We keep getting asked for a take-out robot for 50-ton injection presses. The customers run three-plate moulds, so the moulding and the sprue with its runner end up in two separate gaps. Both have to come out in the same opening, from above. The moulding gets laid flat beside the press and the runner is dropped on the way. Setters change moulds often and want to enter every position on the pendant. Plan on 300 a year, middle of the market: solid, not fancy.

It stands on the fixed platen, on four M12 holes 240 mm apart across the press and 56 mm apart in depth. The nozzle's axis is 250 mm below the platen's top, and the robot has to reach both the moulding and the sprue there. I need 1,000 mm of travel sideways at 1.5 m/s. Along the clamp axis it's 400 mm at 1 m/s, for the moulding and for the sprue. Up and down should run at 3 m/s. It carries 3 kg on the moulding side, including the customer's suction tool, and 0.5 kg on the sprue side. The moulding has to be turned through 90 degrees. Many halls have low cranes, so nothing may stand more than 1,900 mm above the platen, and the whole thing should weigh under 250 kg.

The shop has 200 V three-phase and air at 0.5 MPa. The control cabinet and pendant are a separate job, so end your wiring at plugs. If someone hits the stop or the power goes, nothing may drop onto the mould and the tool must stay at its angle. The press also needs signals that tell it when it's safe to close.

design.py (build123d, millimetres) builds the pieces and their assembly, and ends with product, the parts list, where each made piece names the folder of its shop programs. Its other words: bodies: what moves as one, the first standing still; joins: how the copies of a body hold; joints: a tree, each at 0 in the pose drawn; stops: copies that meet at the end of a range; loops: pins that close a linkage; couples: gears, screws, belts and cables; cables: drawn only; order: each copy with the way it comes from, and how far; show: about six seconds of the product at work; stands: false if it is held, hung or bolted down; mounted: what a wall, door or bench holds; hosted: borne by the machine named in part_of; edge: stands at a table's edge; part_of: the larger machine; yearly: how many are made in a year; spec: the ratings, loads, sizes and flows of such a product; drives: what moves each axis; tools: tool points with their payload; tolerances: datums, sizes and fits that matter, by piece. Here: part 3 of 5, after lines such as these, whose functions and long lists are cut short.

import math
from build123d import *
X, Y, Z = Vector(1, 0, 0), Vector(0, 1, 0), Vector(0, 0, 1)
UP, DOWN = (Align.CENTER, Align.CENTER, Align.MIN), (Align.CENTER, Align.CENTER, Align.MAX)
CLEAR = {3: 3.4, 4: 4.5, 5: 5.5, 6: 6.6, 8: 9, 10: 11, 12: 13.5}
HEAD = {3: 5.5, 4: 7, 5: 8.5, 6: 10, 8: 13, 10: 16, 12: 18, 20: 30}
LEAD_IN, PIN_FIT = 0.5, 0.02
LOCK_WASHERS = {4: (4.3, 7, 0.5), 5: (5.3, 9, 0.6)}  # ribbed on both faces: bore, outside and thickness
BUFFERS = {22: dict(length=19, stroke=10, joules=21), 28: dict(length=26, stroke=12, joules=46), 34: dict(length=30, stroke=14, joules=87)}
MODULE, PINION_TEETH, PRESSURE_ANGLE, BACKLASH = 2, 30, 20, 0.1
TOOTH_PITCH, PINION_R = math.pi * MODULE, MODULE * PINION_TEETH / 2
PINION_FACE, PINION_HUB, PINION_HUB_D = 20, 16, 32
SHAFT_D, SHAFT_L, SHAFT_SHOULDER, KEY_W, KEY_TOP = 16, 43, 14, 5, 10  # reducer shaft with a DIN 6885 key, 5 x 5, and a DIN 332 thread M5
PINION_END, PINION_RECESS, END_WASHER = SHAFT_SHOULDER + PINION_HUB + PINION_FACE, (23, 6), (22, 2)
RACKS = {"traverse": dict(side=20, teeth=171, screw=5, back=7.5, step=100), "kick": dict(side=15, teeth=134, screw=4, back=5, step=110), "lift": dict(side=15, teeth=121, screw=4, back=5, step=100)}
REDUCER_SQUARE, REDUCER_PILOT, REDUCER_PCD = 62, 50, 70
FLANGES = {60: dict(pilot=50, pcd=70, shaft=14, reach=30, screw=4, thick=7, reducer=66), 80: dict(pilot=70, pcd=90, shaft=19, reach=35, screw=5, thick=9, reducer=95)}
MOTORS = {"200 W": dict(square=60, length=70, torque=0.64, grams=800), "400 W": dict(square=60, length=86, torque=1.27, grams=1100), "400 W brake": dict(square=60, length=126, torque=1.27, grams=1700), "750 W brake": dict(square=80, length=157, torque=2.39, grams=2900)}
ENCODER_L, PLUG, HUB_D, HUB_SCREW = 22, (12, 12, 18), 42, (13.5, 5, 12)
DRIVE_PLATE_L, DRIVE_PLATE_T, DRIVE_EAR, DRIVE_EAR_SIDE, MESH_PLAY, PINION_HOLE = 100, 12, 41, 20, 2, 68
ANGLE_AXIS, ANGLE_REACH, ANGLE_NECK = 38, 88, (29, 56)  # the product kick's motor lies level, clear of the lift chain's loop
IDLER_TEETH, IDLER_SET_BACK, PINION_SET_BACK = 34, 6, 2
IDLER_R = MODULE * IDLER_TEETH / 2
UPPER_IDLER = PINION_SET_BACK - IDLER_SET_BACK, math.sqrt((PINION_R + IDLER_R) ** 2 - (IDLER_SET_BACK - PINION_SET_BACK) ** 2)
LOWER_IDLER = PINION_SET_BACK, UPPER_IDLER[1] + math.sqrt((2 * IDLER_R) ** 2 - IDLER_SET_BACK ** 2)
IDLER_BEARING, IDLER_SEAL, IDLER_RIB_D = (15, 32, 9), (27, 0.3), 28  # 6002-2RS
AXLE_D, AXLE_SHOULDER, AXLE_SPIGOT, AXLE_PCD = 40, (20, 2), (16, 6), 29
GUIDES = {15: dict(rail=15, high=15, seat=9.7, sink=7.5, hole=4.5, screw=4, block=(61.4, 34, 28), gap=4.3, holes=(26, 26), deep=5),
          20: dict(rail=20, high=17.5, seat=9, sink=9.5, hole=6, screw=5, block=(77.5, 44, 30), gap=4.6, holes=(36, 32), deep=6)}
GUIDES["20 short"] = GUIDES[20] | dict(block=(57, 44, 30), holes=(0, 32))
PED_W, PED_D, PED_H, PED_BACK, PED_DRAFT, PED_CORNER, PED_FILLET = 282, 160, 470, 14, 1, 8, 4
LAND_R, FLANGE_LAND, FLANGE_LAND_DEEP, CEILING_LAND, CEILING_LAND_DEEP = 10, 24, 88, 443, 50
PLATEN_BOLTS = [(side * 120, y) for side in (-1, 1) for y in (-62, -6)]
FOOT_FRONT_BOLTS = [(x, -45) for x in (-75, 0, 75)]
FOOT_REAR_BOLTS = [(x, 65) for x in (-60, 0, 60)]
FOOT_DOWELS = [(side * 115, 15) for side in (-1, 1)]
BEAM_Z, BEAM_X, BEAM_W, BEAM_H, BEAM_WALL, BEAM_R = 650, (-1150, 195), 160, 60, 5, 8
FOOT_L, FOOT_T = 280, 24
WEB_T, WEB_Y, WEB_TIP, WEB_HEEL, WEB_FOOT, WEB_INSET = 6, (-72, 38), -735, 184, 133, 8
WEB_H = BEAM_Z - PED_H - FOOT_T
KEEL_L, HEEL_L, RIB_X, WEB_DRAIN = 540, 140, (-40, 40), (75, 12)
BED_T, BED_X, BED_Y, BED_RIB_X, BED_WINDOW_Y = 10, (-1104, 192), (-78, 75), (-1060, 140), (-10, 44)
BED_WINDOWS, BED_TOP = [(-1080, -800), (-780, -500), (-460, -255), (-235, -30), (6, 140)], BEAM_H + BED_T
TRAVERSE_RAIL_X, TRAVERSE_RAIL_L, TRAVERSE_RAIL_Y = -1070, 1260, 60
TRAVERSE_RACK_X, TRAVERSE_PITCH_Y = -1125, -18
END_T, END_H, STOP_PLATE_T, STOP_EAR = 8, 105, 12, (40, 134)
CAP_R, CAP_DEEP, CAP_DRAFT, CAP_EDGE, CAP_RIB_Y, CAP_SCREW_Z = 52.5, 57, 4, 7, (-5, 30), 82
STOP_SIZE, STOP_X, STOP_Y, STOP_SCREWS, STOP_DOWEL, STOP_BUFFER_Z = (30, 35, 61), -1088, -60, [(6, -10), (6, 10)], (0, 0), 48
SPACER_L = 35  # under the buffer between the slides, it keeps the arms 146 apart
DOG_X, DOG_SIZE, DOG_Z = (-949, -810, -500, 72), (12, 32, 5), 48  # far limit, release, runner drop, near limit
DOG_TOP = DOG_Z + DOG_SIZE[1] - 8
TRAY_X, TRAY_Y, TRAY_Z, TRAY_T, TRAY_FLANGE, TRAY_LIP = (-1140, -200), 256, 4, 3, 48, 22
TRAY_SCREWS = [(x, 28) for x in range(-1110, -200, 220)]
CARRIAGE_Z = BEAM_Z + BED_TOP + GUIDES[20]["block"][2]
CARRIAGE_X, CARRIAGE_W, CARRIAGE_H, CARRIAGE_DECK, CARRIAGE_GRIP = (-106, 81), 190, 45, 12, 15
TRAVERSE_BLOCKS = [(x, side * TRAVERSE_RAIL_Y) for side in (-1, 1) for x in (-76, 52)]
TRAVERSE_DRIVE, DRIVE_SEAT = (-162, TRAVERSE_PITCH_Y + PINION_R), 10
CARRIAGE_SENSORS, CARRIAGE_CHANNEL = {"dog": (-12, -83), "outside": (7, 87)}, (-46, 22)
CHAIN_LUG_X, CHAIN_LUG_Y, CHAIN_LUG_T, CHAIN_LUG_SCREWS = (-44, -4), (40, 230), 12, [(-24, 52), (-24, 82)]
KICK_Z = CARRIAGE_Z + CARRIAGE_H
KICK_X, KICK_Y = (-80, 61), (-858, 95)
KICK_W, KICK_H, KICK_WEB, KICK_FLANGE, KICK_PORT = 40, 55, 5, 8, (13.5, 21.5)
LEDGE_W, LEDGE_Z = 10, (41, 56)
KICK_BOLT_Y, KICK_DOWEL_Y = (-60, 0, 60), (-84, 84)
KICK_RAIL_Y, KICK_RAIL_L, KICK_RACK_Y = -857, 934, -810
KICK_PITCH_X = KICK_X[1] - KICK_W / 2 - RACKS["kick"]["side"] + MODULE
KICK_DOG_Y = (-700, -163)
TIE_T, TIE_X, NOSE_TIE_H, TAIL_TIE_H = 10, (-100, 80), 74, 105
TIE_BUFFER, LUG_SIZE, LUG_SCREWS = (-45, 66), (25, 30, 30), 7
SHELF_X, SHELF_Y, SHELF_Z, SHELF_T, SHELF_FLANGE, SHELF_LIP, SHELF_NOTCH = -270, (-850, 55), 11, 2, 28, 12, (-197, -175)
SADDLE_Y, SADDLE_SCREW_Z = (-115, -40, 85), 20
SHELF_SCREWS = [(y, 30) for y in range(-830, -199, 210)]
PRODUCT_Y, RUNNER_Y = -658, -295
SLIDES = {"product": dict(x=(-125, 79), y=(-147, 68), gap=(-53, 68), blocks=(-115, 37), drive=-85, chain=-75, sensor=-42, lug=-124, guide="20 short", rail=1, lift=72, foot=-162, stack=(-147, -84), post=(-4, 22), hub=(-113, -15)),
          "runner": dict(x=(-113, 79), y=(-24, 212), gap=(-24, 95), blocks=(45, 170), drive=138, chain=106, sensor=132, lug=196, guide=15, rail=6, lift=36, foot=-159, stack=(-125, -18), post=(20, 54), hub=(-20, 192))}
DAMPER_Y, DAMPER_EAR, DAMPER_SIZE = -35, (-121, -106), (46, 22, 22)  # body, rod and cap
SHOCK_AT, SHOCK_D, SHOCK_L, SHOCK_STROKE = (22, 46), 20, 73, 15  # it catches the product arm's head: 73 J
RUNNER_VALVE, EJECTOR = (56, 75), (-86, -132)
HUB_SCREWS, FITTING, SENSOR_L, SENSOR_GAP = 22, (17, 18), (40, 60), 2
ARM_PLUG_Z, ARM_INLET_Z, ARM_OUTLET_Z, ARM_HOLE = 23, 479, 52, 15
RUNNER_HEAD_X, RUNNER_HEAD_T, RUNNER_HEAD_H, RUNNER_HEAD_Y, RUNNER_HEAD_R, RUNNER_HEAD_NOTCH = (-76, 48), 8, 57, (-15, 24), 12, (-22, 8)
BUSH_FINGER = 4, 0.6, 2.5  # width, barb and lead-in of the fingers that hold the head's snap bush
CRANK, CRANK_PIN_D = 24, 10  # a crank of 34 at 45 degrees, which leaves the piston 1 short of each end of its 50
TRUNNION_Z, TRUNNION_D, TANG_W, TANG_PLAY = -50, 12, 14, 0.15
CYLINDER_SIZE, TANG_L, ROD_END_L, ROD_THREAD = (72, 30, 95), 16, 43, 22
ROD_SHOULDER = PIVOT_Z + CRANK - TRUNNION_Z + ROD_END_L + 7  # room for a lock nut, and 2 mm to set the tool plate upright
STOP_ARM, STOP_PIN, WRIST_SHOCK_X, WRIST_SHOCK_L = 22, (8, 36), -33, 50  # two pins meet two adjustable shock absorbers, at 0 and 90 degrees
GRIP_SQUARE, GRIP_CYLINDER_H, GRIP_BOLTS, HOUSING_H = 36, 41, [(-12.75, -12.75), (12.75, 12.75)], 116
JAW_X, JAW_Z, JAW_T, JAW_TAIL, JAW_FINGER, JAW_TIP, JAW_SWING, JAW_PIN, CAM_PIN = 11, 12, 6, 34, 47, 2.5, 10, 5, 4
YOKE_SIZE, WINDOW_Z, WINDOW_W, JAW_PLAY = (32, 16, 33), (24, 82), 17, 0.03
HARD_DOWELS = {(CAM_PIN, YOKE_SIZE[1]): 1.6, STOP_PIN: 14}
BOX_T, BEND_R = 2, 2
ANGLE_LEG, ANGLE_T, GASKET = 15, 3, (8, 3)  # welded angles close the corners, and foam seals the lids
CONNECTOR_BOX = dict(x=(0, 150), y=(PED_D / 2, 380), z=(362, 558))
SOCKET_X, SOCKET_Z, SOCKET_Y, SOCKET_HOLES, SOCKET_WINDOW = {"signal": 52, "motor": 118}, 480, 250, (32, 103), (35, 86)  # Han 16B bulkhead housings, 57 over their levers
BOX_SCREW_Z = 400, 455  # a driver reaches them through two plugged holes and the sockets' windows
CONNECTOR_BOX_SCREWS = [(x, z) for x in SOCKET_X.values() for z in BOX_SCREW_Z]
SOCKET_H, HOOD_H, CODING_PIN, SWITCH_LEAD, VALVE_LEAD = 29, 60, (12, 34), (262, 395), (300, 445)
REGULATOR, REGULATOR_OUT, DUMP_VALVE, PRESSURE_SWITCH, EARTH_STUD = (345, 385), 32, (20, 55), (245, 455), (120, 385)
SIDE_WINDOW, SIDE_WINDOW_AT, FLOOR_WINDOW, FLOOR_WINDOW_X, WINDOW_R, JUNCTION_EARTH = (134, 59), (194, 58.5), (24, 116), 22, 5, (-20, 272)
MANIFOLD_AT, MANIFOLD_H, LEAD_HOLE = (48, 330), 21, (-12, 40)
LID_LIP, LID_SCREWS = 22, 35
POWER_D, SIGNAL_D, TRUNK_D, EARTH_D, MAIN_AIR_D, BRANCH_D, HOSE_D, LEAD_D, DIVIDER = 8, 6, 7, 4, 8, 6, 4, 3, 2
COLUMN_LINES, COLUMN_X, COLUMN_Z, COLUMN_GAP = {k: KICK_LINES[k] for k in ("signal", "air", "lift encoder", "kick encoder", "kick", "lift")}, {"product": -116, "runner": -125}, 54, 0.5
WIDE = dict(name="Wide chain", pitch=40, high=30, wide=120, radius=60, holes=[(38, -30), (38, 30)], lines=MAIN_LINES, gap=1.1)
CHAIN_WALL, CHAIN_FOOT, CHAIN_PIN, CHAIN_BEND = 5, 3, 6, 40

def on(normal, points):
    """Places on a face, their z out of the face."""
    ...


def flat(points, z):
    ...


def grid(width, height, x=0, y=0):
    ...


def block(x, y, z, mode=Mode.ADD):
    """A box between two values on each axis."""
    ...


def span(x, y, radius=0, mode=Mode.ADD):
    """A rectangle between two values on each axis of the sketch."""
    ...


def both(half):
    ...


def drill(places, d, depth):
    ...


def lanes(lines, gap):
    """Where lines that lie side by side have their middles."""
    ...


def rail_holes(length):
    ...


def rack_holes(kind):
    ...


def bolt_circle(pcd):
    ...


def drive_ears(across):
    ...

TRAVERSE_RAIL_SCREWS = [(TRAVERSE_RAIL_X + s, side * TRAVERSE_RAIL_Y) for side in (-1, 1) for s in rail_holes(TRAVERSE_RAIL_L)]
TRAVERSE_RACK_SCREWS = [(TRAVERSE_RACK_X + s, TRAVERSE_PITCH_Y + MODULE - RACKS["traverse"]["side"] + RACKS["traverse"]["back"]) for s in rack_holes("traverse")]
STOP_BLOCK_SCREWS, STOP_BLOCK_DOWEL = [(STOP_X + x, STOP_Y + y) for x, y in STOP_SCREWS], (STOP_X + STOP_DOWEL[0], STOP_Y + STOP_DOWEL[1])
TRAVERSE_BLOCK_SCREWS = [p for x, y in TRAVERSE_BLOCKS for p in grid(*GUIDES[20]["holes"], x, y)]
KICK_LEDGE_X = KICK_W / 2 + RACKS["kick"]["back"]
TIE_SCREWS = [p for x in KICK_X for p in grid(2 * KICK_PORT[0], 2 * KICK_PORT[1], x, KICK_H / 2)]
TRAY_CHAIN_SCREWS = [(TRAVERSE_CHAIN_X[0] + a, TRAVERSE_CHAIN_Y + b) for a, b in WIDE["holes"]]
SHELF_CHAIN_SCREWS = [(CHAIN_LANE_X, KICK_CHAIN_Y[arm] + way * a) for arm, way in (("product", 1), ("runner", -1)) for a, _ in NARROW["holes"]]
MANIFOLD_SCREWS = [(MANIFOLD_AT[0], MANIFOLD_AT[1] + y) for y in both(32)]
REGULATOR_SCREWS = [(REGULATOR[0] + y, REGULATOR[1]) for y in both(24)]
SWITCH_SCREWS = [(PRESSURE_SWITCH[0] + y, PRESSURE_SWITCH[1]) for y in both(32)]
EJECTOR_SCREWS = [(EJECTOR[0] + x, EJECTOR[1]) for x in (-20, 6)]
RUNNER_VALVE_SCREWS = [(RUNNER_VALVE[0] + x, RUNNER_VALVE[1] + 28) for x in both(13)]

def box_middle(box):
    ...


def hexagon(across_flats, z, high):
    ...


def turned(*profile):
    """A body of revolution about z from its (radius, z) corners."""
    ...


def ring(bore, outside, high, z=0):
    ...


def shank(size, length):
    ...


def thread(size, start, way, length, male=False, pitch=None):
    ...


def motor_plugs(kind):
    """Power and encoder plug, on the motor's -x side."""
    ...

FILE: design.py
def motor_case(kind):
    """Its flange lies on z = 0, its shaft points along z."""
    square, length = MOTORS[kind]["square"], MOTORS[kind]["length"]
    f = FLANGES[square]
    with BuildPart() as case:
        with BuildSketch():
            RectangleRounded(square, square, 4)
        extrude(amount=ENCODER_L - length)
        with BuildSketch(Plane.XY.offset(-f["thick"])):  # corner flutes for the screws
            with Locations(*grid(square, square)):
                side = square - f["pcd"] / math.sqrt(2) + HEAD[f["screw"]] + 2
                RectangleRounded(side, side, 4)
        extrude(amount=-length, mode=Mode.SUBTRACT)
        with BuildSketch(Plane.XY.offset(ENCODER_L - length)) as cap:
            Rectangle(square - 2, square - 2)
            chamfer(cap.vertices(), square / 4 + 1)
        extrude(amount=-ENCODER_L)
        Cylinder(f["pilot"] / 2 - 0.01, 3, align=UP)
        with Locations(*[plug + X for plug in motor_plugs(kind)]):
            Box(PLUG[0] + 2, *PLUG[1:])
        drill(on(Z, flat(bolt_circle(f["pcd"]), 0)), CLEAR[f["screw"]], f["thick"])
        drill(on(Z, [(0, 0, 3)]), f["shaft"] + 0.1, length - ENCODER_L)
        drill(on(Z, [(0, 0, -10)]), square / 2 + 1, length - ENCODER_L - 18)
    return case.part


def motor_rotor(kind):
    f, inside = FLANGES[MOTORS[kind]["square"]], MOTORS[kind]["length"] - ENCODER_L - 3.05
    r, core = f["shaft"] / 2, MOTORS[kind]["square"] / 4
    return turned((0, -inside), (r, -inside), (r, 5.5 - inside), (core, 5.5 - inside), (core, -10.5), (r, -10.5), (r, f["reach"] - LEAD_IN), (r - LEAD_IN, f["reach"]), (0, f["reach"]))


def reducer_housing(square):
    """Its output flange lies on z = 0; the motor's adapter is at its rear."""
    f = FLANGES[square]
    rear = on(-Z, [(0, 0, -f["reducer"])])
    with BuildPart() as housing:
        with BuildSketch():
            RectangleRounded(REDUCER_SQUARE, REDUCER_SQUARE, 5)
        extrude(amount=-16)
        Cylinder(REDUCER_SQUARE / 2 - 1, f["reducer"], align=DOWN)
        with BuildSketch(Plane.XY.offset(-f["reducer"])):
            RectangleRounded(square, square, 4)
        extrude(amount=24)
        Cylinder(REDUCER_PILOT / 2 - 0.01, 5, align=UP)
        drill(on(Z, [(0, 0, 5)]), SHAFT_D + 4.1, f["reducer"])
        drill(rear, f["pilot"], 4)
        drill(rear, HUB_D + 0.1, f["reach"] + 6)
        drill(on(Y, [(HUB_SCREW[0], square / 2, HUB_SCREW[2] - f["reducer"])]), 8, square / 2)
        drill(on(Z, flat(bolt_circle(REDUCER_PCD), 0)), 5, 12)
        drill(on(-Z, flat(bolt_circle(f["pcd"]), -f["reducer"])), f["screw"], 14)
    return housing.part


def angle_input():
    """The motor's flange on the right-angle reducer, its z along the motor's shaft."""
    return Location(Plane(origin=(-ANGLE_REACH, 0, -ANGLE_AXIS), x_dir=Y, z_dir=X))


def angle_reducer_housing():
    """Its output flange lies on z = 0; a neck leads the motor in from -x, between the drive plate's screws."""
    f, flange, (neck, adapter) = FLANGES[60], angle_input(), ANGLE_NECK
    rear = [flange * Rot(180, 0, 0)]
    with BuildPart() as housing:
        with BuildSketch():
            RectangleRounded(REDUCER_SQUARE, REDUCER_SQUARE, 5)
        extrude(amount=-REDUCER_SQUARE)
        fillet(housing.edges().group_by(Axis.Z)[0], 4)
        Cylinder(REDUCER_PILOT / 2 - 0.01, 5, align=UP)
        with BuildSketch(Plane(flange)):
            RectangleRounded(60, 60, 4)
        extrude(amount=ANGLE_REACH - adapter)
        with Locations(flange):
            Cylinder(neck / 2, ANGLE_REACH, align=UP)
        drill(on(Z, [(0, 0, 5)]), SHAFT_D + 4.1, ANGLE_AXIS + 17)
        for d, depth in ((f["pilot"], 4), (HUB_D + 0.1, 21), (f["shaft"] + 6.1, ANGLE_REACH)):
            drill(rear, d, depth)
        drill([flange * place for place in on(Y, [(HUB_SCREW[0], 30, HUB_SCREW[2])])], 8, 30)
        drill(on(Z, flat(bolt_circle(REDUCER_PCD), 0)), 5, 12)
        drill([flange * place for place in on(-Z, flat(bolt_circle(f["pcd"]), 0))], f["screw"], 14)
    return housing.part


def angle_reducer_threads():
    return reducer_threads(60)[:4] + [thread(4, (angle_input() * Pos(p)).position, X, 14) for p in flat(bolt_circle(FLANGES[60]["pcd"]), 0)]


def reducer_threads(square):
    f = FLANGES[square]
    return [thread(5, p, -Z, 12) for p in flat(bolt_circle(REDUCER_PCD), 0)] + [thread(f["screw"], p, Z, 14) for p in flat(bolt_circle(f["pcd"]), -f["reducer"])]


def reducer_input(square, angled=False):
    """The clamping hub that takes the motor's shaft."""
    f = FLANGES[square]
    rear, bore, (x, y, z) = -f["reducer"], f["shaft"] / 2, HUB_SCREW
    end = rear + (ANGLE_REACH - SHAFT_D / 2 - 2.1 if angled else f["reach"] + 5.95)
    with BuildPart() as hub:
        add(turned((bore, rear + 5), (HUB_D / 2, rear + 5), (HUB_D / 2, rear + 20), (bore + 3, rear + 20), (bore + 3, end), (0, end), (0, rear + f["reach"] + 1), (bore, rear + f["reach"] + 1)))
        block((0, HUB_D), both(0.75), (rear, rear + f["reach"]), Mode.SUBTRACT)
        drill(on(-Y, [(x, y, rear + z)]), HEAD[4] + 0.5, HUB_D / 2)
        drill(on(Y, [(x, y, rear + z)]), CLEAR[4], y)
        drill(on(Y, [(x, 0, rear + z)]), 4, HUB_D / 2)
    return hub.part


def reducer_output(square, angled=False):
    f, r, shoulder = FLANGES[square], SHAFT_D / 2 - 0.01, SHAFT_SHOULDER
    rear = -ANGLE_AXIS - 11.95 if angled else f["reach"] + 6.05 - f["reducer"]
    with BuildPart() as shaft:
        add(turned((0, rear), (SHAFT_D / 2 + 2, rear), (SHAFT_D / 2 + 2, shoulder), (r, shoulder), (r, SHAFT_L - LEAD_IN), (r - LEAD_IN, SHAFT_L), (0, SHAFT_L)))
        with BuildSketch(Plane.YZ):
            with Locations((0, (shoulder + SHAFT_L) / 2)):
                SlotOverall(25, KEY_W - 0.02, rotation=90)
        extrude(amount=KEY_TOP)
        drill(on(Z, [(0, 0, SHAFT_L)]), 5, 12.5)
    return shaft.part


def buffer(d):
    """A barrel of elastomer on its screw."""
    long, face = BUFFERS[d]["length"], 0.3 * d
    with BuildPart() as body:
        with BuildSketch(Plane.XZ):
            with BuildLine():
                Polyline((face, long), (0, long), *shank(6, 9), (face, 0))
                ThreePointArc((face, 0), (d / 2, long / 2), (face, long))
            make_face()
        revolve(axis=Axis.Z)
    return body.part


def shock_absorber():
    """Its body's top lies on z = 0."""
    return turned(*shank(SHOCK_D, SHOCK_L), (3, 0), (3, SHOCK_STROKE), (0, SHOCK_STROKE))


def wrist_shock():
    """Its stop collar lies on z = 0; the plunger is drawn pushed in."""
    return turned((0, 0), (4.4, 0), (5, 0.6), (5, WRIST_SHOCK_L), (0, WRIST_SHOCK_L))


def buffer_spacer():
    with BuildPart() as spacer:
        add(turned(*shank(6, 9), (3, 1), (0, 1)))
        add(hexagon(10, 0, SPACER_L))
        drill(on(Z, [(0, 0, SPACER_L)]), 6, 12)
    return spacer.part


def proximity_switch(length):
    """Its face lies on z = 0."""
    return turned((0, 0), (3.6, 0), (4, 0.4), (4, length - 4), (3.2, length - 4), (3.2, length), (0, length))


def damper():
    """It hangs with its cap's face on z = 0."""
    body, rod, cap = DAMPER_SIZE
    return turned((0, 0), (4, 0), (5, 1), (5, cap), (2, cap), (2, cap + rod), (5, cap + rod), (5, cap + rod + body), (0, cap + rod + body))


def fitting():
    """A union or gland that goes through a wall; its hexagon bears on z = 0."""
    with BuildPart() as union:
        Cylinder(5, FITTING[0], align=DOWN)
        Cylinder(5, FITTING[1], align=UP)
        add(hexagon(14, 0, 8))
        drill(on(Z, [(0, 0, FITTING[1])]), HOSE_D + 0.1, sum(FITTING))
    return union.part


def unit_box(x, y, z, holes, size, radius=2):
    """A small bought unit that is screwed down through its body."""
    with BuildPart() as unit:
        with BuildSketch(Plane.XY.offset(z[0])):
            span(x, y, radius)
        extrude(amount=z[1] - z[0])
        if holes:
            drill(on(Z, flat(holes, z[1])), CLEAR[size], z[1] - z[0])
    return unit.part


def sensor_hub():
    with BuildPart() as hub:
        add(unit_box(both(9), both(16), (0, 8), [(0, y) for y in both(HUB_SCREWS / 2)], 3))
        block(both(9), both(7), (8, 18))
    return hub.part


def ejector():
    with BuildPart() as unit:
        add(unit_box((-32, 32), both(12), (0, 12), [(x - EJECTOR[0], 0) for x, _ in EJECTOR_SCREWS], 3))
        block((-15, 1), both(12), (12, 36))  # its valve
        block((11, 32), both(12), (12, 30))  # its vacuum switch
    return unit.part


def wrist_valve():
    with BuildPart() as valve:
        add(unit_box(both(8), both(16), (0, 4), [(0, y) for y in both(12)], 3))
        block(both(8), both(8), (4, 38))
        block(both(7), both(7), (38, 60))
    return valve.part


def runner_valve():
    """Its back lies on z = 0, its solenoids toward y."""
    return unit_box(both(20), (0, 55), (0, 26), [(x - RUNNER_VALVE[0], z - RUNNER_VALVE[1]) for x, z in RUNNER_VALVE_SCREWS], 4)


def runner_solenoids():
    with BuildPart() as coils:
        for side, top in ((-1, 140), (1, 128)):
            block((side * 0.5, side * 19), (55, top), (2, 26))
            block((side * 4, side * 16), (top - 30, top - 6), (26, 36))
        block(both(10), (55, 70), (4, 24))
        for y in range(62, 120, 14):  # ribs
            block((19, 23), (y, y + 6), (2, 26))
    return coils.part


def manifold():
    return unit_box(both(10), both(38), (0, MANIFOLD_H), [(0, y - MANIFOLD_AT[1]) for _, y in MANIFOLD_SCREWS], 4)


def pressure_switch():
    with BuildPart() as switch:
        add(unit_box(both(38), both(15), (0, 2), [(y - PRESSURE_SWITCH[0], 0) for y, _ in SWITCH_SCREWS], 4))
        add(unit_box(both(25), both(28), (2, 24), [], 4, 4))
    return switch.part


def regulator():
    """Its bracket lies on the wall, x = 0; the knob is above, the gauge faces x, and the dump valve follows it along y."""
    with BuildPart() as unit:
        block((0, 2), both(30), (-30, 8))
        block((2, 52), both(20), (-30, -27))
        add(Pos(REGULATOR_OUT, 0, 0) * unit_box(both(20), both(20), (-80, -30), [], 4, 5))
        add(Pos(REGULATOR_OUT, 0, 0) * turned((0, -30), (13, -30), (13, -8), (16, -8), (15, 33), (13, 35), (0, 35)))
        block((REGULATOR_OUT - 15, REGULATOR_OUT + 15), DUMP_VALVE, (-78, -32))
        block((REGULATOR_OUT - 11, REGULATOR_OUT + 11), (DUMP_VALVE[0] + 8, DUMP_VALVE[1] - 5), (-32, 10))
        with Locations(*on(X, [(REGULATOR_OUT + 20, 0, -60)])):
            Cylinder(6, 14, align=UP)
        with Locations(*on(X, [(REGULATOR_OUT + 34, 0, -60)])):
            Cylinder(20, 20, align=UP)
        drill(on(-X, [(0, y - REGULATOR[0], 0) for y, _ in REGULATOR_SCREWS]), CLEAR[4], 2)
    return unit.part


def filter_bowl():
    return turned((0, -80), (17, -80), (17, -118), (12, -128), (5, -130), (5, -145), (0, -145))


def socket(code):
    """Han 16B bulkhead housing with its insert and levers, long along y; code is the side of its coding pin."""
    with BuildPart() as housing:
        add(unit_box(both(21.5), both(56.5), (0, 4), grid(*SOCKET_HOLES), 4, 4))
        add(unit_box(both(21.5), both(46.5), (4, SOCKET_H), [], 4, 4))
        block(both(17), both(39), (-12, 0))
        block(both(17), both(39), (SOCKET_H - 14, SOCKET_H), Mode.SUBTRACT)
        with Locations((code * CODING_PIN[0], CODING_PIN[1], SOCKET_H - 14)):
            Cylinder(2, 13, align=UP)
        for side in (-1, 1):
            block((side * 21.5, side * 28.5), both(32), (8, SOCKET_H + 12))
    return housing.part


def hood(code):
    with BuildPart() as shell:
        with BuildSketch(Plane.XY.offset(SOCKET_H)):
            RectangleRounded(43, 93, 4)
        extrude(amount=HOOD_H - 16, taper=3)
        block(both(16.8), both(38.8), (SOCKET_H - 13.9, SOCKET_H))
        drill(on(-Z, [(code * CODING_PIN[0], CODING_PIN[1], SOCKET_H - 14)]), 4.4, 14)
        add(hexagon(32, SOCKET_H + HOOD_H - 16, 16))
    return shell.part


def wrist_cylinder():
    """About its trunnion eye; the rod leaves toward -z."""
    wide, deep, long = CYLINDER_SIZE
    with BuildPart() as barrel:
        add(unit_box(both(wide / 2), both(deep / 2), (-TANG_L - long, -TANG_L), [], 4, 4))
        with BuildSketch(Plane.YZ):
            Circle(TRUNNION_D - 1)
            span(both(TRUNNION_D - 1), (-TANG_L, 0))
        extrude(amount=TANG_W / 2, both=True)
        drill(on(X, [(TANG_W / 2, 0, 0)]), TRUNNION_D + 0.06, TANG_W)
        drill(on(-Z, [(0, 0, -TANG_L - long)]), 12.1, long - 10)
        for x in both(wide / 2 - 10):  # grooves for the reed switches
            block((x - 2, x + 2), (-deep / 2, 3 - deep / 2), (-TANG_L - long, -TANG_L), Mode.SUBTRACT)
        drill(on(-Y, [(x, -deep / 2, 8 - TANG_L - long) for x in both(15)]), 6, 2)
    return barrel.part


def reed_switch():
    return unit_box(both(1.95), both(1.5), both(11), [], 3, 0.5)


def blanking_plug():
    return turned((0, -5), (ARM_HOLE / 2 - 0.5, -5), (ARM_HOLE / 2, -4), (ARM_HOLE / 2, 0), (11, 0), (10, 3), (0, 4))


def snap_bush(hole):
    """Lines a hole that leads pass; its flange lies on z = 0."""
    r, long = hole / 2, 4
    return turned((r - 0.9, -long), (r - 0.3, -long), (r, 1 - long), (r, 0), (r + 1.5, 0), (r + 1.5, 1.5), (r - 0.3, 1.5), (r - 0.9, 0.5))


def long_snap_bush():
    """Lines the hole in the runner's head; its flange lies on z = 0, and two fingers along y catch under the head, inside the arm."""
    r, bore, catch, (wide, barb, lead) = ARM_HOLE / 2 - 0.1, ARM_HOLE / 2 - 0.9, -RUNNER_HEAD_T - 0.2, BUSH_FINGER
    with BuildPart() as liner:
        add(turned((bore, catch - lead), (r - 0.1, catch - lead), (r + barb, catch - 0.5), (r + barb, catch), (r, catch), (r, 0), (r + 1.6, 0), (r + 1.6, 1.5), (r - 0.2, 1.5), (bore, 0.5)))
        for side in (-1, 1):
            block((side * wide / 2, side * ARM_HOLE), both(ARM_HOLE), (catch - lead, 0.5 - RUNNER_HEAD_T), Mode.SUBTRACT)
            block((side * wide / 2, side * (wide / 2 + 1)), both(ARM_HOLE), (catch, -1), Mode.SUBTRACT)
    return liner.part


def wire_saddle():
    """Holds two columns of cables beside the kick beam, whose wall is x = 0."""
    near, far = (COLUMN_X[arm] - KICK_X[0] + KICK_W / 2 + side * (POWER_D / 2 + 0.3) for arm, side in (("product", 1), ("runner", -1)))
    half, wall = sum(d + COLUMN_GAP for d in COLUMN_LINES.values()) / 2, 1.2
    with BuildPart() as saddle:
        with BuildSketch(Plane.XZ):
            span((far - wall, near + wall), (COLUMN_Z - half - wall, COLUMN_Z + half + wall), 2)
            span((near, 0), (COLUMN_Z - half, COLUMN_Z - half + 6))
            span((-3, 0), (SADDLE_SCREW_Z - 6, COLUMN_Z - half + 1))
            span((far, near), (COLUMN_Z - half, COLUMN_Z + half), 0.5, Mode.SUBTRACT)
        extrude(amount=5, both=True)
        drill(on(X, [(0, 0, SADDLE_SCREW_Z)]), CLEAR[4], 3)
    return saddle.part


def entry_plate(size):
    """A rubber plate that closes a window in a box; its lip lies on z = 0."""
    with BuildPart(mode=Mode.PRIVATE) as plate:
        for grow, depth in ((0, -BOX_T), (1.5, 1.5)):
            with BuildSketch():
                RectangleRounded(size[0] + 2 * grow, size[1] + 2 * grow, WINDOW_R + grow)
            extrude(amount=depth)
    return plate.part


def side_grommet():
    """Pierced for each line that leaves the box."""
    with BuildPart() as plate:
        add(entry_plate(SIDE_WINDOW))
        for d, y, z in EXITS.values():
            drill(on(Z, [(y - SIDE_WINDOW_AT[0], z - KICK_Z - SIDE_WINDOW_AT[1], BOX_T)]), d + 0.2, 2 * BOX_T)
    return plate.part


def floor_grommet():
    """Slit for the flat loom."""
    with BuildPart() as plate:
        add(entry_plate(FLOOR_WINDOW))
        block((-POWER_D / 2 - 2, POWER_D / 2 + 0.5), both(WIDE["wide"] / 2 - CHAIN_WALL), both(BOX_T), Mode.SUBTRACT)
    return plate.part


def gasket(width, length):
    """A foam strip laid round a lid's underside; the box's rim, on z = 0, squeezes it by a third."""
    wide, thick = GASKET
    with BuildPart() as frame:
        with BuildSketch(Plane.XY.offset(BEND_R - thick)):
            Rectangle(width, length - 1)
            Rectangle(width - 2 * wide, length - 2 * wide, mode=Mode.SUBTRACT)
        extrude(amount=thick)
    return frame.part


def ring_terminal():
    with BuildPart() as lug:
        add(ring(4.3, 8, 0.8))
        block((3, 8), both(2), (0, 0.8))
        block((8, 16), both(2), (0, 4))
    return lug.part


def wrist_rod():
    top, tip = -TANG_L - 11, ROD_SHOULDER - ROD_THREAD
    return turned((0, tip), (5, tip), (5, ROD_SHOULDER), (6, ROD_SHOULDER), (6, top), (0, top))


def rod_end():
    with BuildPart() as eye:
        with BuildSketch(Plane.YZ):
            Circle(13)
        extrude(amount=5.25, both=True)
        with Locations(*on(X, [(0, 0, 0)])):
            Cylinder(6.5, TANG_W)
        add(turned((0, 10), (5, 10), (7.5, 20), (7.5, ROD_END_L - 6.5), (9.5, ROD_END_L - 6.5), (9.5, ROD_END_L), (0, ROD_END_L)))
        drill(on(X, [(TANG_W / 2, 0, 0)]), CRANK_PIN_D + 0.04, TANG_W)
        drill(on(Z, [(0, 0, ROD_END_L)]), 10, 21)
    return eye.part


def grip_cylinder():
    """Stands on the jaw housing, z = 0."""
    with BuildPart() as barrel:
        add(unit_box(both(GRIP_SQUARE / 2), both(GRIP_SQUARE / 2), (0, GRIP_CYLINDER_H), GRIP_BOLTS, 5, 3))
        drill(on(-Z, [(0, 0, 0)]), 10.1, GRIP_CYLINDER_H - 8)
    return barrel.part


def grip_rod():
    shoulder = JAW_Z + JAW_TAIL + YOKE_SIZE[2] - 5 - HOUSING_H
    return turned((0, shoulder - 9), (3, shoulder - 9), (3, shoulder), (5, shoulder), (5, GRIP_CYLINDER_H - 8.05), (0, GRIP_CYLINDER_H - 8.05))


def chain_plates(size, start, end, bore, pin):
    """Two side plates along x. An outer leaf with a bore lies round start, an inner leaf with a pin round end."""
    high, leaf = size["high"], CHAIN_WALL / 2 - 0.1
    with BuildPart(mode=Mode.PRIVATE) as plates:
        for side in (-1, 1):
            middle = side * (size["wide"] - CHAIN_WALL) / 2
            for way, own, other, fitted in ((side, start, end, bore), (-side, end, start, pin)):
                if fitted:
                    with BuildSketch(Plane.XZ.offset(middle + way * 0.1)):
                        with Locations(((start + end) / 2, 0)):
                            SlotCenterToCenter(end - start, high)
                        with Locations((other, 0)):
                            Circle(high / 2 + 1, mode=Mode.SUBTRACT)
                        if way == side:
                            with Locations((own, 0)):
                                Circle(CHAIN_PIN / 2 + 0.1, mode=Mode.SUBTRACT)
                    extrude(amount=way * leaf)
            if pin:
                with BuildSketch(Plane.XZ.offset(middle - side * 0.1)):
                    with Locations((end, 0)):
                        Circle(CHAIN_PIN / 2)
                extrude(amount=side * (leaf + 0.2))
            block((start + bore * (high / 2 + 1), end - pin * (high / 2 + 1)), (middle - CHAIN_WALL / 2, middle + CHAIN_WALL / 2), both(high / 2))
    return plates.part


def chain_link(size):
    """Along x from its bore to its pin; the long bar, on z, is the outside of the loop."""
    pitch, high, wide = size["pitch"], size["high"], size["wide"]
    with BuildPart() as link:
        add(chain_plates(size, 0, pitch, True, True))
        for z, bar in ((high / 2 - 1, pitch - 0.3), (1 - high / 2, pitch - high * math.tan(math.radians(CHAIN_BEND / 2)) - 3)):
            with Locations((pitch / 2, 0, z)):
                Box(bar, wide - 2 * CHAIN_WALL - 0.4, 2)
                Box(pitch - high - 2, wide, 2)
        for name, y in lanes(size["lines"], size["gap"]).items():
            if "divider" in name:
                block((high / 2 + 1, pitch - high / 2 - 1), (y - DIVIDER / 2, y + DIVIDER / 2), both(high / 2 - 1))
    return link.part

def chain_clamp(size):
    """One of the two bars that grip the cables in a chain's end, notched to each of them."""
    with BuildPart() as bar:
        block(both(1.5), both(size["wide"] / 2 - CHAIN_WALL), (0.5, 9))
        for name, y in lanes(size["lines"], size["gap"]).items():
            if "divider" not in name:
                drill(on(X, [(1.5, y, 0)]), size["lines"][name], 3)
    return bar.part


def chain_end(size, foot, moving):
    """About its pin; the foot lies on z = -foot. A fixed end reaches toward -x, a moving one toward x."""
    way, reach, high = (1 if moving else -1), size["holes"][-1][0] + 8, size["high"]
    with BuildPart() as end:
        add(chain_plates(size, *sorted((0, way * reach)), moving, not moving))
        along = way * (high / 2 + 1), way * reach
        block(along, both(size["wide"] / 2), (-foot, -high / 2 + 1))
        block(along, both(size["wide"] / 2 - CHAIN_WALL), (CHAIN_FOOT - foot, high), Mode.SUBTRACT)
        drill(on(-Z, [(way * a, b, -foot) for a, b in size["holes"]]), CLEAR[4], CHAIN_FOOT)
    return end.part


# ================================================================ places, bodies and order of assembly

PLACES, BODIES, STANDARD = {}, {"base": []}, {}
JOINS, JOINTS, COUPLES, LOOPS, DRIVES, PLUGS, ENDS = [], [], [], [], [], {}, {}
ARM_Y = {"product": PRODUCT_Y, "runner": RUNNER_Y}
RAIL_Z, TOP_Z = BEAM_Z + BED_TOP, KICK_Z + KICK_H

# Servo axes: motor, reduction, speed in mm/s, direction
SERVOS = {"traverse": ("400 W", 10, 1500, X), "product kick": ("200 W", 10, 1000, Y), "runner kick": ("200 W", 10, 1000, Y),
          "product lift": ("750 W brake", 5, 3000, Z), "runner lift": ("400 W brake", 5, 3000, Z)}
EFFICIENCY = dict.fromkeys(SERVOS, 0.95) | {"product kick": 0.9, "product lift": 0.91}  # a hypoid stage and two idlers take their share
OVERLOAD, AIR = 3, 0.5
WRIST_PULL, GRIP_PUSH = round(AIR * math.pi * (20 ** 2 - 6 ** 2)), round(AIR * math.pi * 10 ** 2)  # N; the peak is at 0.6 MPa


def at(origin, z=Z, x=X):
    return Location(Plane(origin=origin, z_dir=z, x_dir=x))


def fit(name, body, *places):
    """Enters copies of a piece on a body, and gives their names."""
    known = PLACES.setdefault(name, [])
    copies = [f"{name}-{len(known) + k + 1}" for k in range(len(places))]
    known += places
    BODIES.setdefault(body, []).extend(copies)
    return copies


def placed(name, piece):
    return [place * piece for place in PLACES[name]]


def put(copies, way=None, travel=0):
    return {"put": copies, "from": list(way), "travel": travel} if way else {"put": copies}


def built(name, steps, way, travel):
    """What is built aside, and then put in as one."""
    return [{"group": name, "steps": steps}, put(["@" + name], way, travel)]


def join(kind, copies, *others):
    JOINS.extend([copy, other, kind] for copy in copies for other in others)
    return copies


def screws(size, length, body, places, frame=Pos(), sunk=0, head="Screw"):
    """Every screw goes in with medium thread locker, except in plastics, lids and earth studs."""
    name = f"{head} M{size}x{length}"
    STANDARD[name] = {"bought": f"{dict(Screw='ISO4762', Button='ISO7380', Set='ISO4026')[head.split()[0]]} M{size}x{length}", "finish": "blackened steel"}
    places = [frame * place for place in places]
    return put(fit(name, body, *places), places[0].z_axis.direction, length + sunk + 2)


def buttons(size, length, body, places, frame=Pos()):
    return screws(size, length, body, places, frame, head="Button screw")


def on_lock_washers(size, length, body, places, frame=Pos(), sunk=0, head="Button screw"):
    """Screws that clamp thin metal stretch too little to stay tight by themselves."""
    places = [frame * place for place in places]
    return [put(fit(f"Lock washer M{size}", body, *places), places[0].z_axis.direction, sunk + 5),
            screws(size, length, body, [place * Pos(0, 0, LOCK_WASHERS[size][2]) for place in places], sunk=sunk, head=head)]


def dowels(d, length, body, places, into, travel=None):
    name = f"Dowel {d}x{length}"
    if (d, length) not in HARD_DOWELS:
        STANDARD[name] = {"bought": f"ISO2338 {d}x{length}"}
    return put(join("press", fit(name, body, *places), into), places[0].z_axis.direction, travel or length)


def pin_pair(d, length, pressed, body, first, second, into):
    """A dowel and a diamond pin, which takes up the error in their distance."""
    diamond = fit(f"Diamond pin {d}", body, at(Vector(second) - Z * pressed, Z, Vector(second) - first))
    return [dowels(d, length, body, on(Z, [Vector(first) - Z * pressed]), into), put(join("press", diamond, into), Z, length)]


def end_stop(d, body, point, way, *ends):
    """A buffer that looks along way; ends are the joints that it stops, each with its end and the copy that meets it."""
    copy = fit(f"Buffer {d}", body, *on(way, [point]))
    ENDS.update({(axis, end): [other, *copy] for axis, end, other in ends})
    return put(copy, way, 12)


def end_screw(body, place):
    """A washer and screw on a shaft's end."""
    return [put(fit("End washer", body, place), place.z_axis.direction, 10), *on_lock_washers(5, 12, body, [place * Pos(0, 0, END_WASHER[1])])]


def bush(hole, body, place, into):
    return put(join("press", fit(f"Snap bush {hole}", body, place), into), place.z_axis.direction, 10)


def bulkhead(name, body, places, wall):
    """Unions or glands through a wall, each with its lock nut behind."""
    way = places[0].z_axis.direction
    return [put(fit(name, body, *places), way, FITTING[0] + 2), put(fit("Nut M10x1", body, *[place * Pos(0, 0, -wall - 5) for place in places]), -way, FITTING[0])]


def clinch(body, way, points, into, frame=Pos()):
    places = [frame * place for place in on(way, points)]
    return put(join("press", fit("Clinch nut", body, *places), into), places[0].z_axis.direction, 4)


def earth_stud(body, place, box):
    """A screw of its own through a box's wall, with the wire's ring under a nut; the place lies on the wall's inside."""
    way = place.z_axis.direction
    return [clinch(body, Z, [(0, 0, 0)], box, place), buttons(4, 10, body, on(-Z, [(0, 0, -BOX_T)]), place),
            put(fit("Ring terminal", body, place * Pos(0, 0, 2)), way, 8), put(fit("Nut M4", body, place * Pos(0, 0, 2.8)), way, 8)]


def corner_angles(name, body, box, floor, width, length):
    """Welded into a box's four corners; floor is the middle of its floor's underside."""
    places = [floor * at((i * (width / 2 - BOX_T), j * (length / 2 - BOX_T), 0), Z, -i * X if i == j else -j * Y) for i in (-1, 1) for j in (-1, 1)]
    return put(join("weld", fit(name, body, *places), box), floor.z_axis.direction, 150)


def sensor(body, face, way, seat, length=SENSOR_L[0]):
    """A proximity switch that looks against way, locked by a nut that lies seat from its face."""
    return [put(fit(f"Proximity switch {length}", body, *on(way, [face])), way, seat + 2), put(fit("Nut M8x1", body, *on(way, [Vector(face) + way * seat])), way, length)]


def ribbed(body, cover, ribs, way, inserts):
    """A cover with its glued ribs and their inserts, which go in from way."""
    steps = [put(cover), put(join("glue", ribs, *cover), way, 60)]
    return steps + [put(join("press", fit("Insert M4", body, *on(way, points)), rib), way, 10) for rib, points in zip(ribs, inserts)]


def joint(name, kind, parent, child, origin, axis, **more):
    JOINTS.append({"name": name, "type": kind, "on": parent, "moves": child, "at": list(origin), "axis": list(axis), **more})


def idler_steps(body, frame, phase, rack_copy, ratio):
    """Both idlers on their axles, from the rack up; gives the steps, and the upper one's copy and phase."""
    steps, out, seat, driver = [], frame.z_axis.direction, PINION_END - PINION_FACE, ("product lift", rack_copy, ratio)
    for name, centre in (("lower idler", LOWER_IDLER), ("upper idler", UPPER_IDLER)):
        axis = frame * Pos(*centre, 0)
        if centre == UPPER_IDLER:
            phase = meshed(LOWER_IDLER, IDLER_TEETH, phase, centre, IDLER_TEETH)
        axle, gear, bearings = fit("Idler axle", body, axis * Pos(0, 0, DRIVE_PLATE_T)), fit("Idler", name, axis * Pos(0, 0, seat) * Rot(0, 0, phase)), []
        for z in (seat, PINION_END - IDLER_BEARING[2]):
            bearings.append(join("press", fit("Idler bearing outer ring", name, axis * Pos(0, 0, z)), *gear) + fit("Idler bearing inner ring", body, axis * Pos(0, 0, z)))
        bench = [put(gear), put(bearings[0], -out, 12), put(fit("Shim ring", body, axis * Pos(0, 0, seat + IDLER_BEARING[2])), out, 15), put(bearings[1], out, 12)]
        steps += [put(axle, out, 10), screws(5, 16, body, on(-Z, flat(bolt_circle(AXLE_PCD), 5.5)), axis, 6), *built(name, bench, out, 25), *end_screw(body, axis * Pos(0, 0, PINION_END))]
        joint(name, "hinge", body, name, axis.position, out)
        COUPLES.append({"follows": name, "drive": driver[0], "ratio": driver[2], "between": gear + driver[1]})
        driver = name, gear, -1
    return steps, gear, phase


def meshed(centre, teeth, phase, other_centre, other_teeth):
    """The angle of a tooth of the other gear, when this one has a tooth at phase."""
    line = math.degrees(math.atan2(other_centre[1] - centre[1], other_centre[0] - centre[0]))
    return line + 180 + (180 + (line - phase) * teeth) / other_teeth


def servo_drive(axis, body, frame, rack_copy, rack_place):
    """Motor, reducer, plate and pinion, built on the bench. The frame's z is the output, its x points at the rack."""
    kind, ratio, speed, way = SERVOS[axis]
    motor, lift, angled, idlers = MOTORS[kind], way == Z, axis == "product kick", axis == "product lift"
    square, size = motor["square"], f"{motor['square']} i{ratio}" + " angled" * angled
    f, out, across = FLANGES[square], frame.z_axis.direction, frame.y_axis.direction
    radius, along = IDLER_R if idlers else PINION_R, (rack_place.inverse() * frame * Pos(0, LOWER_IDLER[1] * idlers)).position.X
    phase = math.degrees(((along // TOOTH_PITCH + 0.5) * TOOTH_PITCH - along) / radius) * across.dot(rack_place.x_axis.direction)
    train, driver, driver_copy, turn = [], axis, rack_copy, math.degrees(1 / radius) * across.dot(way) * (1 if lift else -1)
    if idlers:
        train, driver_copy, phase = idler_steps(body, frame, phase, rack_copy, turn)
        driver, turn, phase = "upper idler", -IDLER_TEETH / PINION_TEETH, meshed(UPPER_IDLER, IDLER_TEETH, phase, (0, 0), PINION_TEETH)
    hub, inlet = frame * Rot(0, 0, phase) * Pos(0, 0, SHAFT_SHOULDER), frame * (angle_input() if angled else Pos(0, 0, -f["reducer"]))
    shaft = inlet.z_axis.direction
    flange = at(inlet.position, shaft, -Z if idlers else Y) if lift else inlet
    PLUGS[axis] = [((flange * Pos(plug - X * PLUG[0] / 2)).position, flange.x_axis.direction) for plug in motor_plugs(kind)]
    housing, output = fit(f"Reducer {size}", body, frame), fit(f"Reducer shaft {size}", axis + " pinion", frame * Rot(0, 0, phase))
    clamp, pinion = fit(f"Reducer hub {size}", axis + " rotor", inlet * Pos(0, 0, f["reducer"])), fit("Pinion", axis + " pinion", hub)
    case, rotor = fit(f"Motor {kind}", body, flange), fit(f"Rotor {kind}", axis + " rotor", flange)
    join("clamp", rotor, *clamp)
    joint(axis + " pinion", "hinge", body, axis + " pinion", frame.position, out)
    joint(axis + " rotor", "hinge", body, axis + " rotor", inlet.position, shaft)
    COUPLES.append({"follows": axis + " pinion", "drive": driver, "ratio": turn, "between": pinion + driver_copy})
    COUPLES.append({"follows": axis + " rotor", "drive": axis + " pinion", "ratio": ratio, "between": clamp + output, "unit": True})
    force = motor["torque"] * ratio * EFFICIENCY[axis] * 1000 / PINION_R
    DRIVES.append({"joint": axis, "by": case + rotor, "rated": int(force), "peak": int(OVERLOAD * force), "speed": speed, "brake": lift})
    return [put(housing + output + clamp), put(fit("Gear plate" if idlers else "Lift drive plate" if lift else "Drive plate", body, frame), out, 55),
            screws(5, 16, body, on(Z, flat(bolt_circle(REDUCER_PCD), DRIVE_PLATE_T - 5.5)), frame, 6), *train, put(case + rotor, -shaft, 40),
            screws(4, 12, axis + " rotor", on(Y, [HUB_SCREW]), inlet, square / 2),
            screws(f["screw"], 4 * f["screw"], body, on(-Z, flat(bolt_circle(f["pcd"]), -f["thick"])), flange), put(pinion, out, 40),
            *end_screw(axis + " pinion", frame * Pos(0, 0, PINION_END - PINION_RECESS[1])), screws(5, 6, axis + " pinion", on(X, [(KEY_TOP + 6, 0, PINION_HUB / 2)]), hub, head="Set screw")]


def base_steps():
    beam, foot_top, web_middle = Pos(0, 0, BEAM_Z), PED_H + FOOT_T, sum(WEB_Y) / 2 + WEB_T / 2
    pedestal, foot, tube = fit("Pedestal", "base", Pos()), fit("Foot plate", "base", Pos(0, 0, PED_H)), fit("Beam tube", "base", beam)
    webs = join("weld", fit("Web", "base", *[at((0, y + WEB_T, BEAM_Z), -Y) for y in WEB_Y]), *foot, *tube)
    weldment = [put(foot), put(webs, Z, 10), put(join("weld", fit("Beam rib", "base", *[at((x, web_middle, foot_top + WEB_H / 2), X, Z) for x in RIB_X]), *webs, *foot), Z, WEB_H)]
    for name, start, end, length in (("Keel", -WEB_FOOT, (WEB_TIP, -4), KEEL_L), ("Heel", WEB_FOOT, (WEB_HEEL, 0), HEEL_L)):
        slope = Vector(end[0] - start, 0, WEB_H + end[1]).normalized()
        inward = slope.cross(Y) * math.copysign(1, start)
        middle = Vector(start, web_middle, foot_top) + slope * (length / 2 + 5) + inward * WEB_INSET
        weldment.append(put(join("weld", fit(name, "base", at(middle, inward, slope)), *webs), slope, length))
    bed = fit("Rail bed", "base", Pos(0, 0, BEAM_Z + BEAM_H))
    ends = [(fit(name, "base", at((x, 0, BEAM_Z), X, Y)), way) for name, x, way in (("End plate", BEAM_X[0] - END_T, -X), ("Stop plate", BEAM_X[1], X))]
    weldment += [put(tube, Z, 20), put(join("weld", bed, *tube), Z, 20)] + [put(join("weld", end, *tube), way, 20) for end, way in ends]
    steps = [put(pedestal), put(fit("Platen screw", "base", *on(Z, flat(PLATEN_BOLTS, FLANGE_LAND))), Z, 30), *pin_pair(8, 32, 16, "base", *flat(FOOT_DOWELS, PED_H), *pedestal),
             *built("beam", weldment, Z, 30), screws(12, 45, "base", on(-Z, flat(FOOT_FRONT_BOLTS, CEILING_LAND))), screws(10, 40, "base", on(Z, flat(FOOT_REAR_BOLTS, foot_top)))]

    rails = [(TRAVERSE_RAIL_X, y, RAIL_Z) for y in both(TRAVERSE_RAIL_Y)]
    steps += [put(fit("Traverse rail", "base", *on(Z, rails)), Z, 40), screws(5, 16, "base", on(Z, flat(TRAVERSE_RAIL_SCREWS, RAIL_Z + GUIDES[20]["seat"])), sunk=9)]
    for x, y in sorted(TRAVERSE_BLOCKS, reverse=True):
        steps.append({"put": fit("Guide block 20", "carriage", Pos(x, y, RAIL_Z)), "path": [[TRAVERSE_RAIL_X - 40 - x, 0, 0], [0, 0, 40]]})
    side = RACKS["traverse"]["side"]
    steps += [put(fit("Traverse rack", "base", at((TRAVERSE_RACK_X, TRAVERSE_PITCH_Y, RAIL_Z + side / 2), Y)), Z, 40), screws(5, 25, "base", on(Z, flat(TRAVERSE_RACK_SCREWS, RAIL_Z + side)))]
    stop, buffer_z = Pos(STOP_X, STOP_Y, RAIL_Z), RAIL_Z + STOP_BUFFER_Z
    far = [put(fit("Stop block", "base", stop)), end_stop(34, "base", (STOP_X + STOP_SIZE[0] / 2, STOP_Y, buffer_z), X, ("traverse", 0, "Carriage-1"))]
    steps += [dowels(10, 24, "base", [Pos(*STOP_BLOCK_DOWEL, RAIL_Z - BED_T)], *bed), *built("far stop", far, Z, 70), screws(8, 70, "base", on(Z, flat(STOP_SCREWS, STOP_SIZE[2])), stop),
              end_stop(34, "base", (BEAM_X[1], STOP_Y, buffer_z), -X, ("traverse", 1, "Carriage-1"))]
    dogs = [at((x, -BEAM_W / 2, BEAM_Z + DOG_Z), -Y) for x in DOG_X]
    steps += [put(fit("Dog", "base", *dogs), -Y, 20), buttons(4, 10, "base", [dog * Pos(0, 0, DOG_SIZE[2]) for dog in dogs]),
              *built("tray", [put(fit("Chain tray", "base", beam)), clinch("base", -Z, flat(TRAY_CHAIN_SCREWS, TRAY_Z - TRAY_T), "Chain tray-1", beam)], Y, 20),
              *on_lock_washers(5, 8, "base", on(Y, [(x, BEAM_W / 2 + TRAY_T, z) for x, z in TRAY_SCREWS]), beam)]
    for x, way, thick in zip(BEAM_X, (-X, X), (END_T, STOP_PLATE_T)):
        rim = Vector(x, 0, BEAM_Z + END_H / 2) + way * thick
        holes = [Vector(rim.X, y, BEAM_Z + CAP_SCREW_Z) for y in CAP_RIB_Y]
        cap = ribbed("base", fit("End cap", "base", at(rim, Z, way)), fit("Cap rib", "base", *[at(rim + Y * y, Z, way) for y in CAP_RIB_Y]), -way, [[hole] for hole in holes])
        steps += [*built(f"cap {x}", cap, way, 20), screws(4, thick + 8, "base", on(-way, [hole - way * thick for hole in holes]))]
    return steps


def connector_box_steps():
    (left, right), (front, rear), (bottom, top) = (CONNECTOR_BOX[k] for k in "xyz")
    middle = box_middle(CONNECTOR_BOX)
    box, walls = fit("Connector box", "base", Pos())[0], ((bottom + BOX_T, Z), (top - BOX_T, -Z))
    angles = corner_angles("Corner angle", "base", box, at((right, middle.Y, middle.Z), -X, Y), rear - front, top - bottom)
    bench = [put([box]), angles, *[clinch("base", up, [(left + LID_LIP / 2, middle.Y + d, z) for d in both(LID_SCREWS)], box) for z, up in walls],
             clinch("base", Z, [(*p, bottom + BOX_T) for x in SOCKET_X.values() for p in grid(*SOCKET_HOLES, x, SOCKET_Y)], box),
             clinch("base", -Y, [(a, rear - BOX_T, b) for x in SOCKET_X.values() for a, b in grid(*SOCKET_HOLES, x, SOCKET_Z)], box),
             clinch("base", -X, [(right - BOX_T, y, z) for y, z in REGULATOR_SCREWS + SWITCH_SCREWS], box),
             *earth_stud("base", at((right - BOX_T, *EARTH_STUD), -X, Y), box), *[bush(8, "base", at((right, *hole), X, Y), box) for hole in (SWITCH_LEAD, VALVE_LEAD)]]
    plugs = fit("Blanking plug", "base", *on(Y, [(x, rear, BOX_SCREW_Z[0]) for x in SOCKET_X.values()]))
    steps = [*built("connector box", bench, Y, 20), *on_lock_washers(5, 10, "base", on(Y, [(x, front + BOX_T, z) for x, z in CONNECTOR_BOX_SCREWS]), sunk=rear - front, head="Screw"),
             put(join("press", plugs, box), Y, 10)]
    for x, socket_name, hood_name in zip(SOCKET_X.values(), ("Socket", "Motor socket"), ("Hood", "Motor hood")):
        for place in (at((x, SOCKET_Y, bottom), -Z), at((x, rear, SOCKET_Z), Y)):
            steps += [put(fit(socket_name, "base", place), place.z_axis.direction, 20), buttons(4, 8, "base", on(Z, flat(grid(*SOCKET_HOLES), 4)), place)]
        steps.append(put(fit(hood_name, "base", place), Y, 20))
    air_set, lid_place = Pos(right, *REGULATOR), at((left, middle.Y, middle.Z), -X, Y)
    steps += [put(fit("Regulator", "base", air_set) + fit("Filter bowl", "base", air_set * Pos(REGULATOR_OUT, 0, 0)), X, 20), put(fit("Pressure switch", "base", at((right, *PRESSURE_SWITCH), X, Y)), X, 20),
              *on_lock_washers(4, 8, "base", on(X, [(right + 2, *p) for p in REGULATOR_SCREWS])), buttons(4, 8, "base", on(X, [(right + 2, *p) for p in SWITCH_SCREWS])),
              *lid_steps("Connector", "base", lid_place, top - bottom)]
    return steps


def lid_steps(name, body, place, length):
    """The gasket is self-adhesive."""
    cover, way = fit(name + " lid", body, place), place.z_axis.direction
    bench = [put(cover), put(join("glue", fit(name + " gasket", body, place), *cover), -way, 30)]
    lips = [on(side * Y, [(x, side * (length / 2 + 0.1 + BOX_T), -LID_LIP / 2) for x in both(LID_SCREWS)]) for side in (-1, 1)]
    return built(name.lower() + " lid", bench, way, 80) + [step for lip in lips for step in on_lock_washers(4, 8, body, lip, place)]


def carriage_steps():
    body, kick, top = "carriage", Pos(0, 0, KICK_Z), CARRIAGE_Z + CARRIAGE_H
    carriage = fit("Carriage", body, Pos(0, 0, CARRIAGE_Z))
    frame = at((*TRAVERSE_DRIVE, CARRIAGE_Z + DRIVE_SEAT + DRIVE_PLATE_T), -Z, -Y)
    face = BEAM_Z + DOG_TOP + SENSOR_GAP
    bench = [put(carriage), *[step for x in KICK_X for step in pin_pair(6, 20, 12, body, *[(x, y, top) for y in KICK_DOWEL_Y], *carriage)]]
    steps = [*built("pinned carriage", bench, Z, 40), screws(5, 20, body, on(Z, flat(TRAVERSE_BLOCK_SCREWS, CARRIAGE_Z + CARRIAGE_GRIP)), sunk=30),
             *built("traverse drive", servo_drive("traverse", body, frame, ["Traverse rack-1"], PLACES["Traverse rack"][0]), Z, 80), screws(5, 20, body, on(-Z, flat(drive_ears(False), 0)), frame),
             *[step for point in CARRIAGE_SENSORS.values() for step in sensor(body, (*point, face), Z, CARRIAGE_Z + CARRIAGE_DECK - face, SENSOR_L[1])],
             put(fit("Chain lug", body, Pos(0, 0, CARRIAGE_Z + CARRIAGE_DECK)), Z, 40), screws(5, 20, body, on(Z, flat(CHAIN_LUG_SCREWS, CARRIAGE_Z + CARRIAGE_DECK + CHAIN_LUG_T))),
             put(fit("Left kick beam", body, Pos(KICK_X[0], 0, KICK_Z)) + fit("Right kick beam", body, Pos(KICK_X[1], 0, KICK_Z)), Z, 20),
             screws(8, 25, body, on(Z, [(x, y, KICK_FLANGE) for x in KICK_X for y in KICK_BOLT_Y]), kick, KICK_H),
             put(fit("Kick rail", body, *[at((x, KICK_RAIL_Y, TOP_Z), Z, Y) for x in KICK_X]), Z, 20),
             screws(4, 16, body, on(Z, [(x, KICK_RAIL_Y + s, TOP_Z + GUIDES[15]["seat"]) for x in KICK_X for s in rail_holes(KICK_RAIL_L)]), sunk=6)]
    ledge, side = KICK_Z + LEDGE_Z[1], RACKS["kick"]["side"]
    dogs = [Pos(KICK_X[0] - KICK_LEDGE_X, y, TOP_Z) for y in KICK_DOG_Y]
    steps += [put(fit("Kick rack", body, at((KICK_PITCH_X, KICK_RACK_Y, ledge + side / 2), -X, Y)), Z, 20),
              screws(4, 25, body, on(Z, [(KICK_X[1] - KICK_LEDGE_X, KICK_RACK_Y + s, ledge + side) for s in rack_holes("kick")])),
              put(fit("Dog", body, *dogs), Z, 20), buttons(4, 16, body, [dog * Pos(0, 0, DOG_SIZE[2]) for dog in dogs]),
              *built("shelf", [put(fit("Chain shelf", body, kick)), clinch(body, -Z, flat(SHELF_CHAIN_SCREWS, SHELF_Z - SHELF_T), "Chain shelf-1", kick)], -X, 30),
              *on_lock_washers(4, 8, body, on(-X, [(KICK_X[0] - KICK_W / 2 - SHELF_T, y, z) for y, z in SHELF_SCREWS]), kick)]
    saddles = [Pos(KICK_X[0] - KICK_W / 2, y, KICK_Z) for y in SADDLE_Y]
    steps += [put(fit("Wire saddle", body, *saddles), -X, 30), buttons(4, 8, body, [saddle * at((-3, 0, SADDLE_SCREW_Z), -X, Y) for saddle in saddles])]
    for arm in ("runner", "product"):
        for y in reversed(SLIDES[arm]["blocks"]):
            steps.append(put(fit("Guide block 15", arm + " slide", *[at((x, ARM_Y[arm] + y, TOP_Z), Z, Y) for x in KICK_X]), -Y, ARM_Y[arm] + y - KICK_Y[0] + 35))
    for name, y, way, end in (("Nose tie", KICK_Y[0], -Y, ("product kick", 0, "Stop lug-2")), ("Tail tie", KICK_Y[1], Y, ("runner kick", 1, "Stop lug-1"))):
        tie = [put(fit(name, body, Pos(0, y, KICK_Z))), end_stop(22, body, (TIE_BUFFER[0], y, KICK_Z + TIE_BUFFER[1]), -way, end)]
        steps += [*built(name.lower(), tie, way, 30), screws(5, 16, body, on(way, [Vector(x, y, z) + way * (TIE_T - 5.5) for x, z in TIE_SCREWS]), kick, 6)]
    return steps
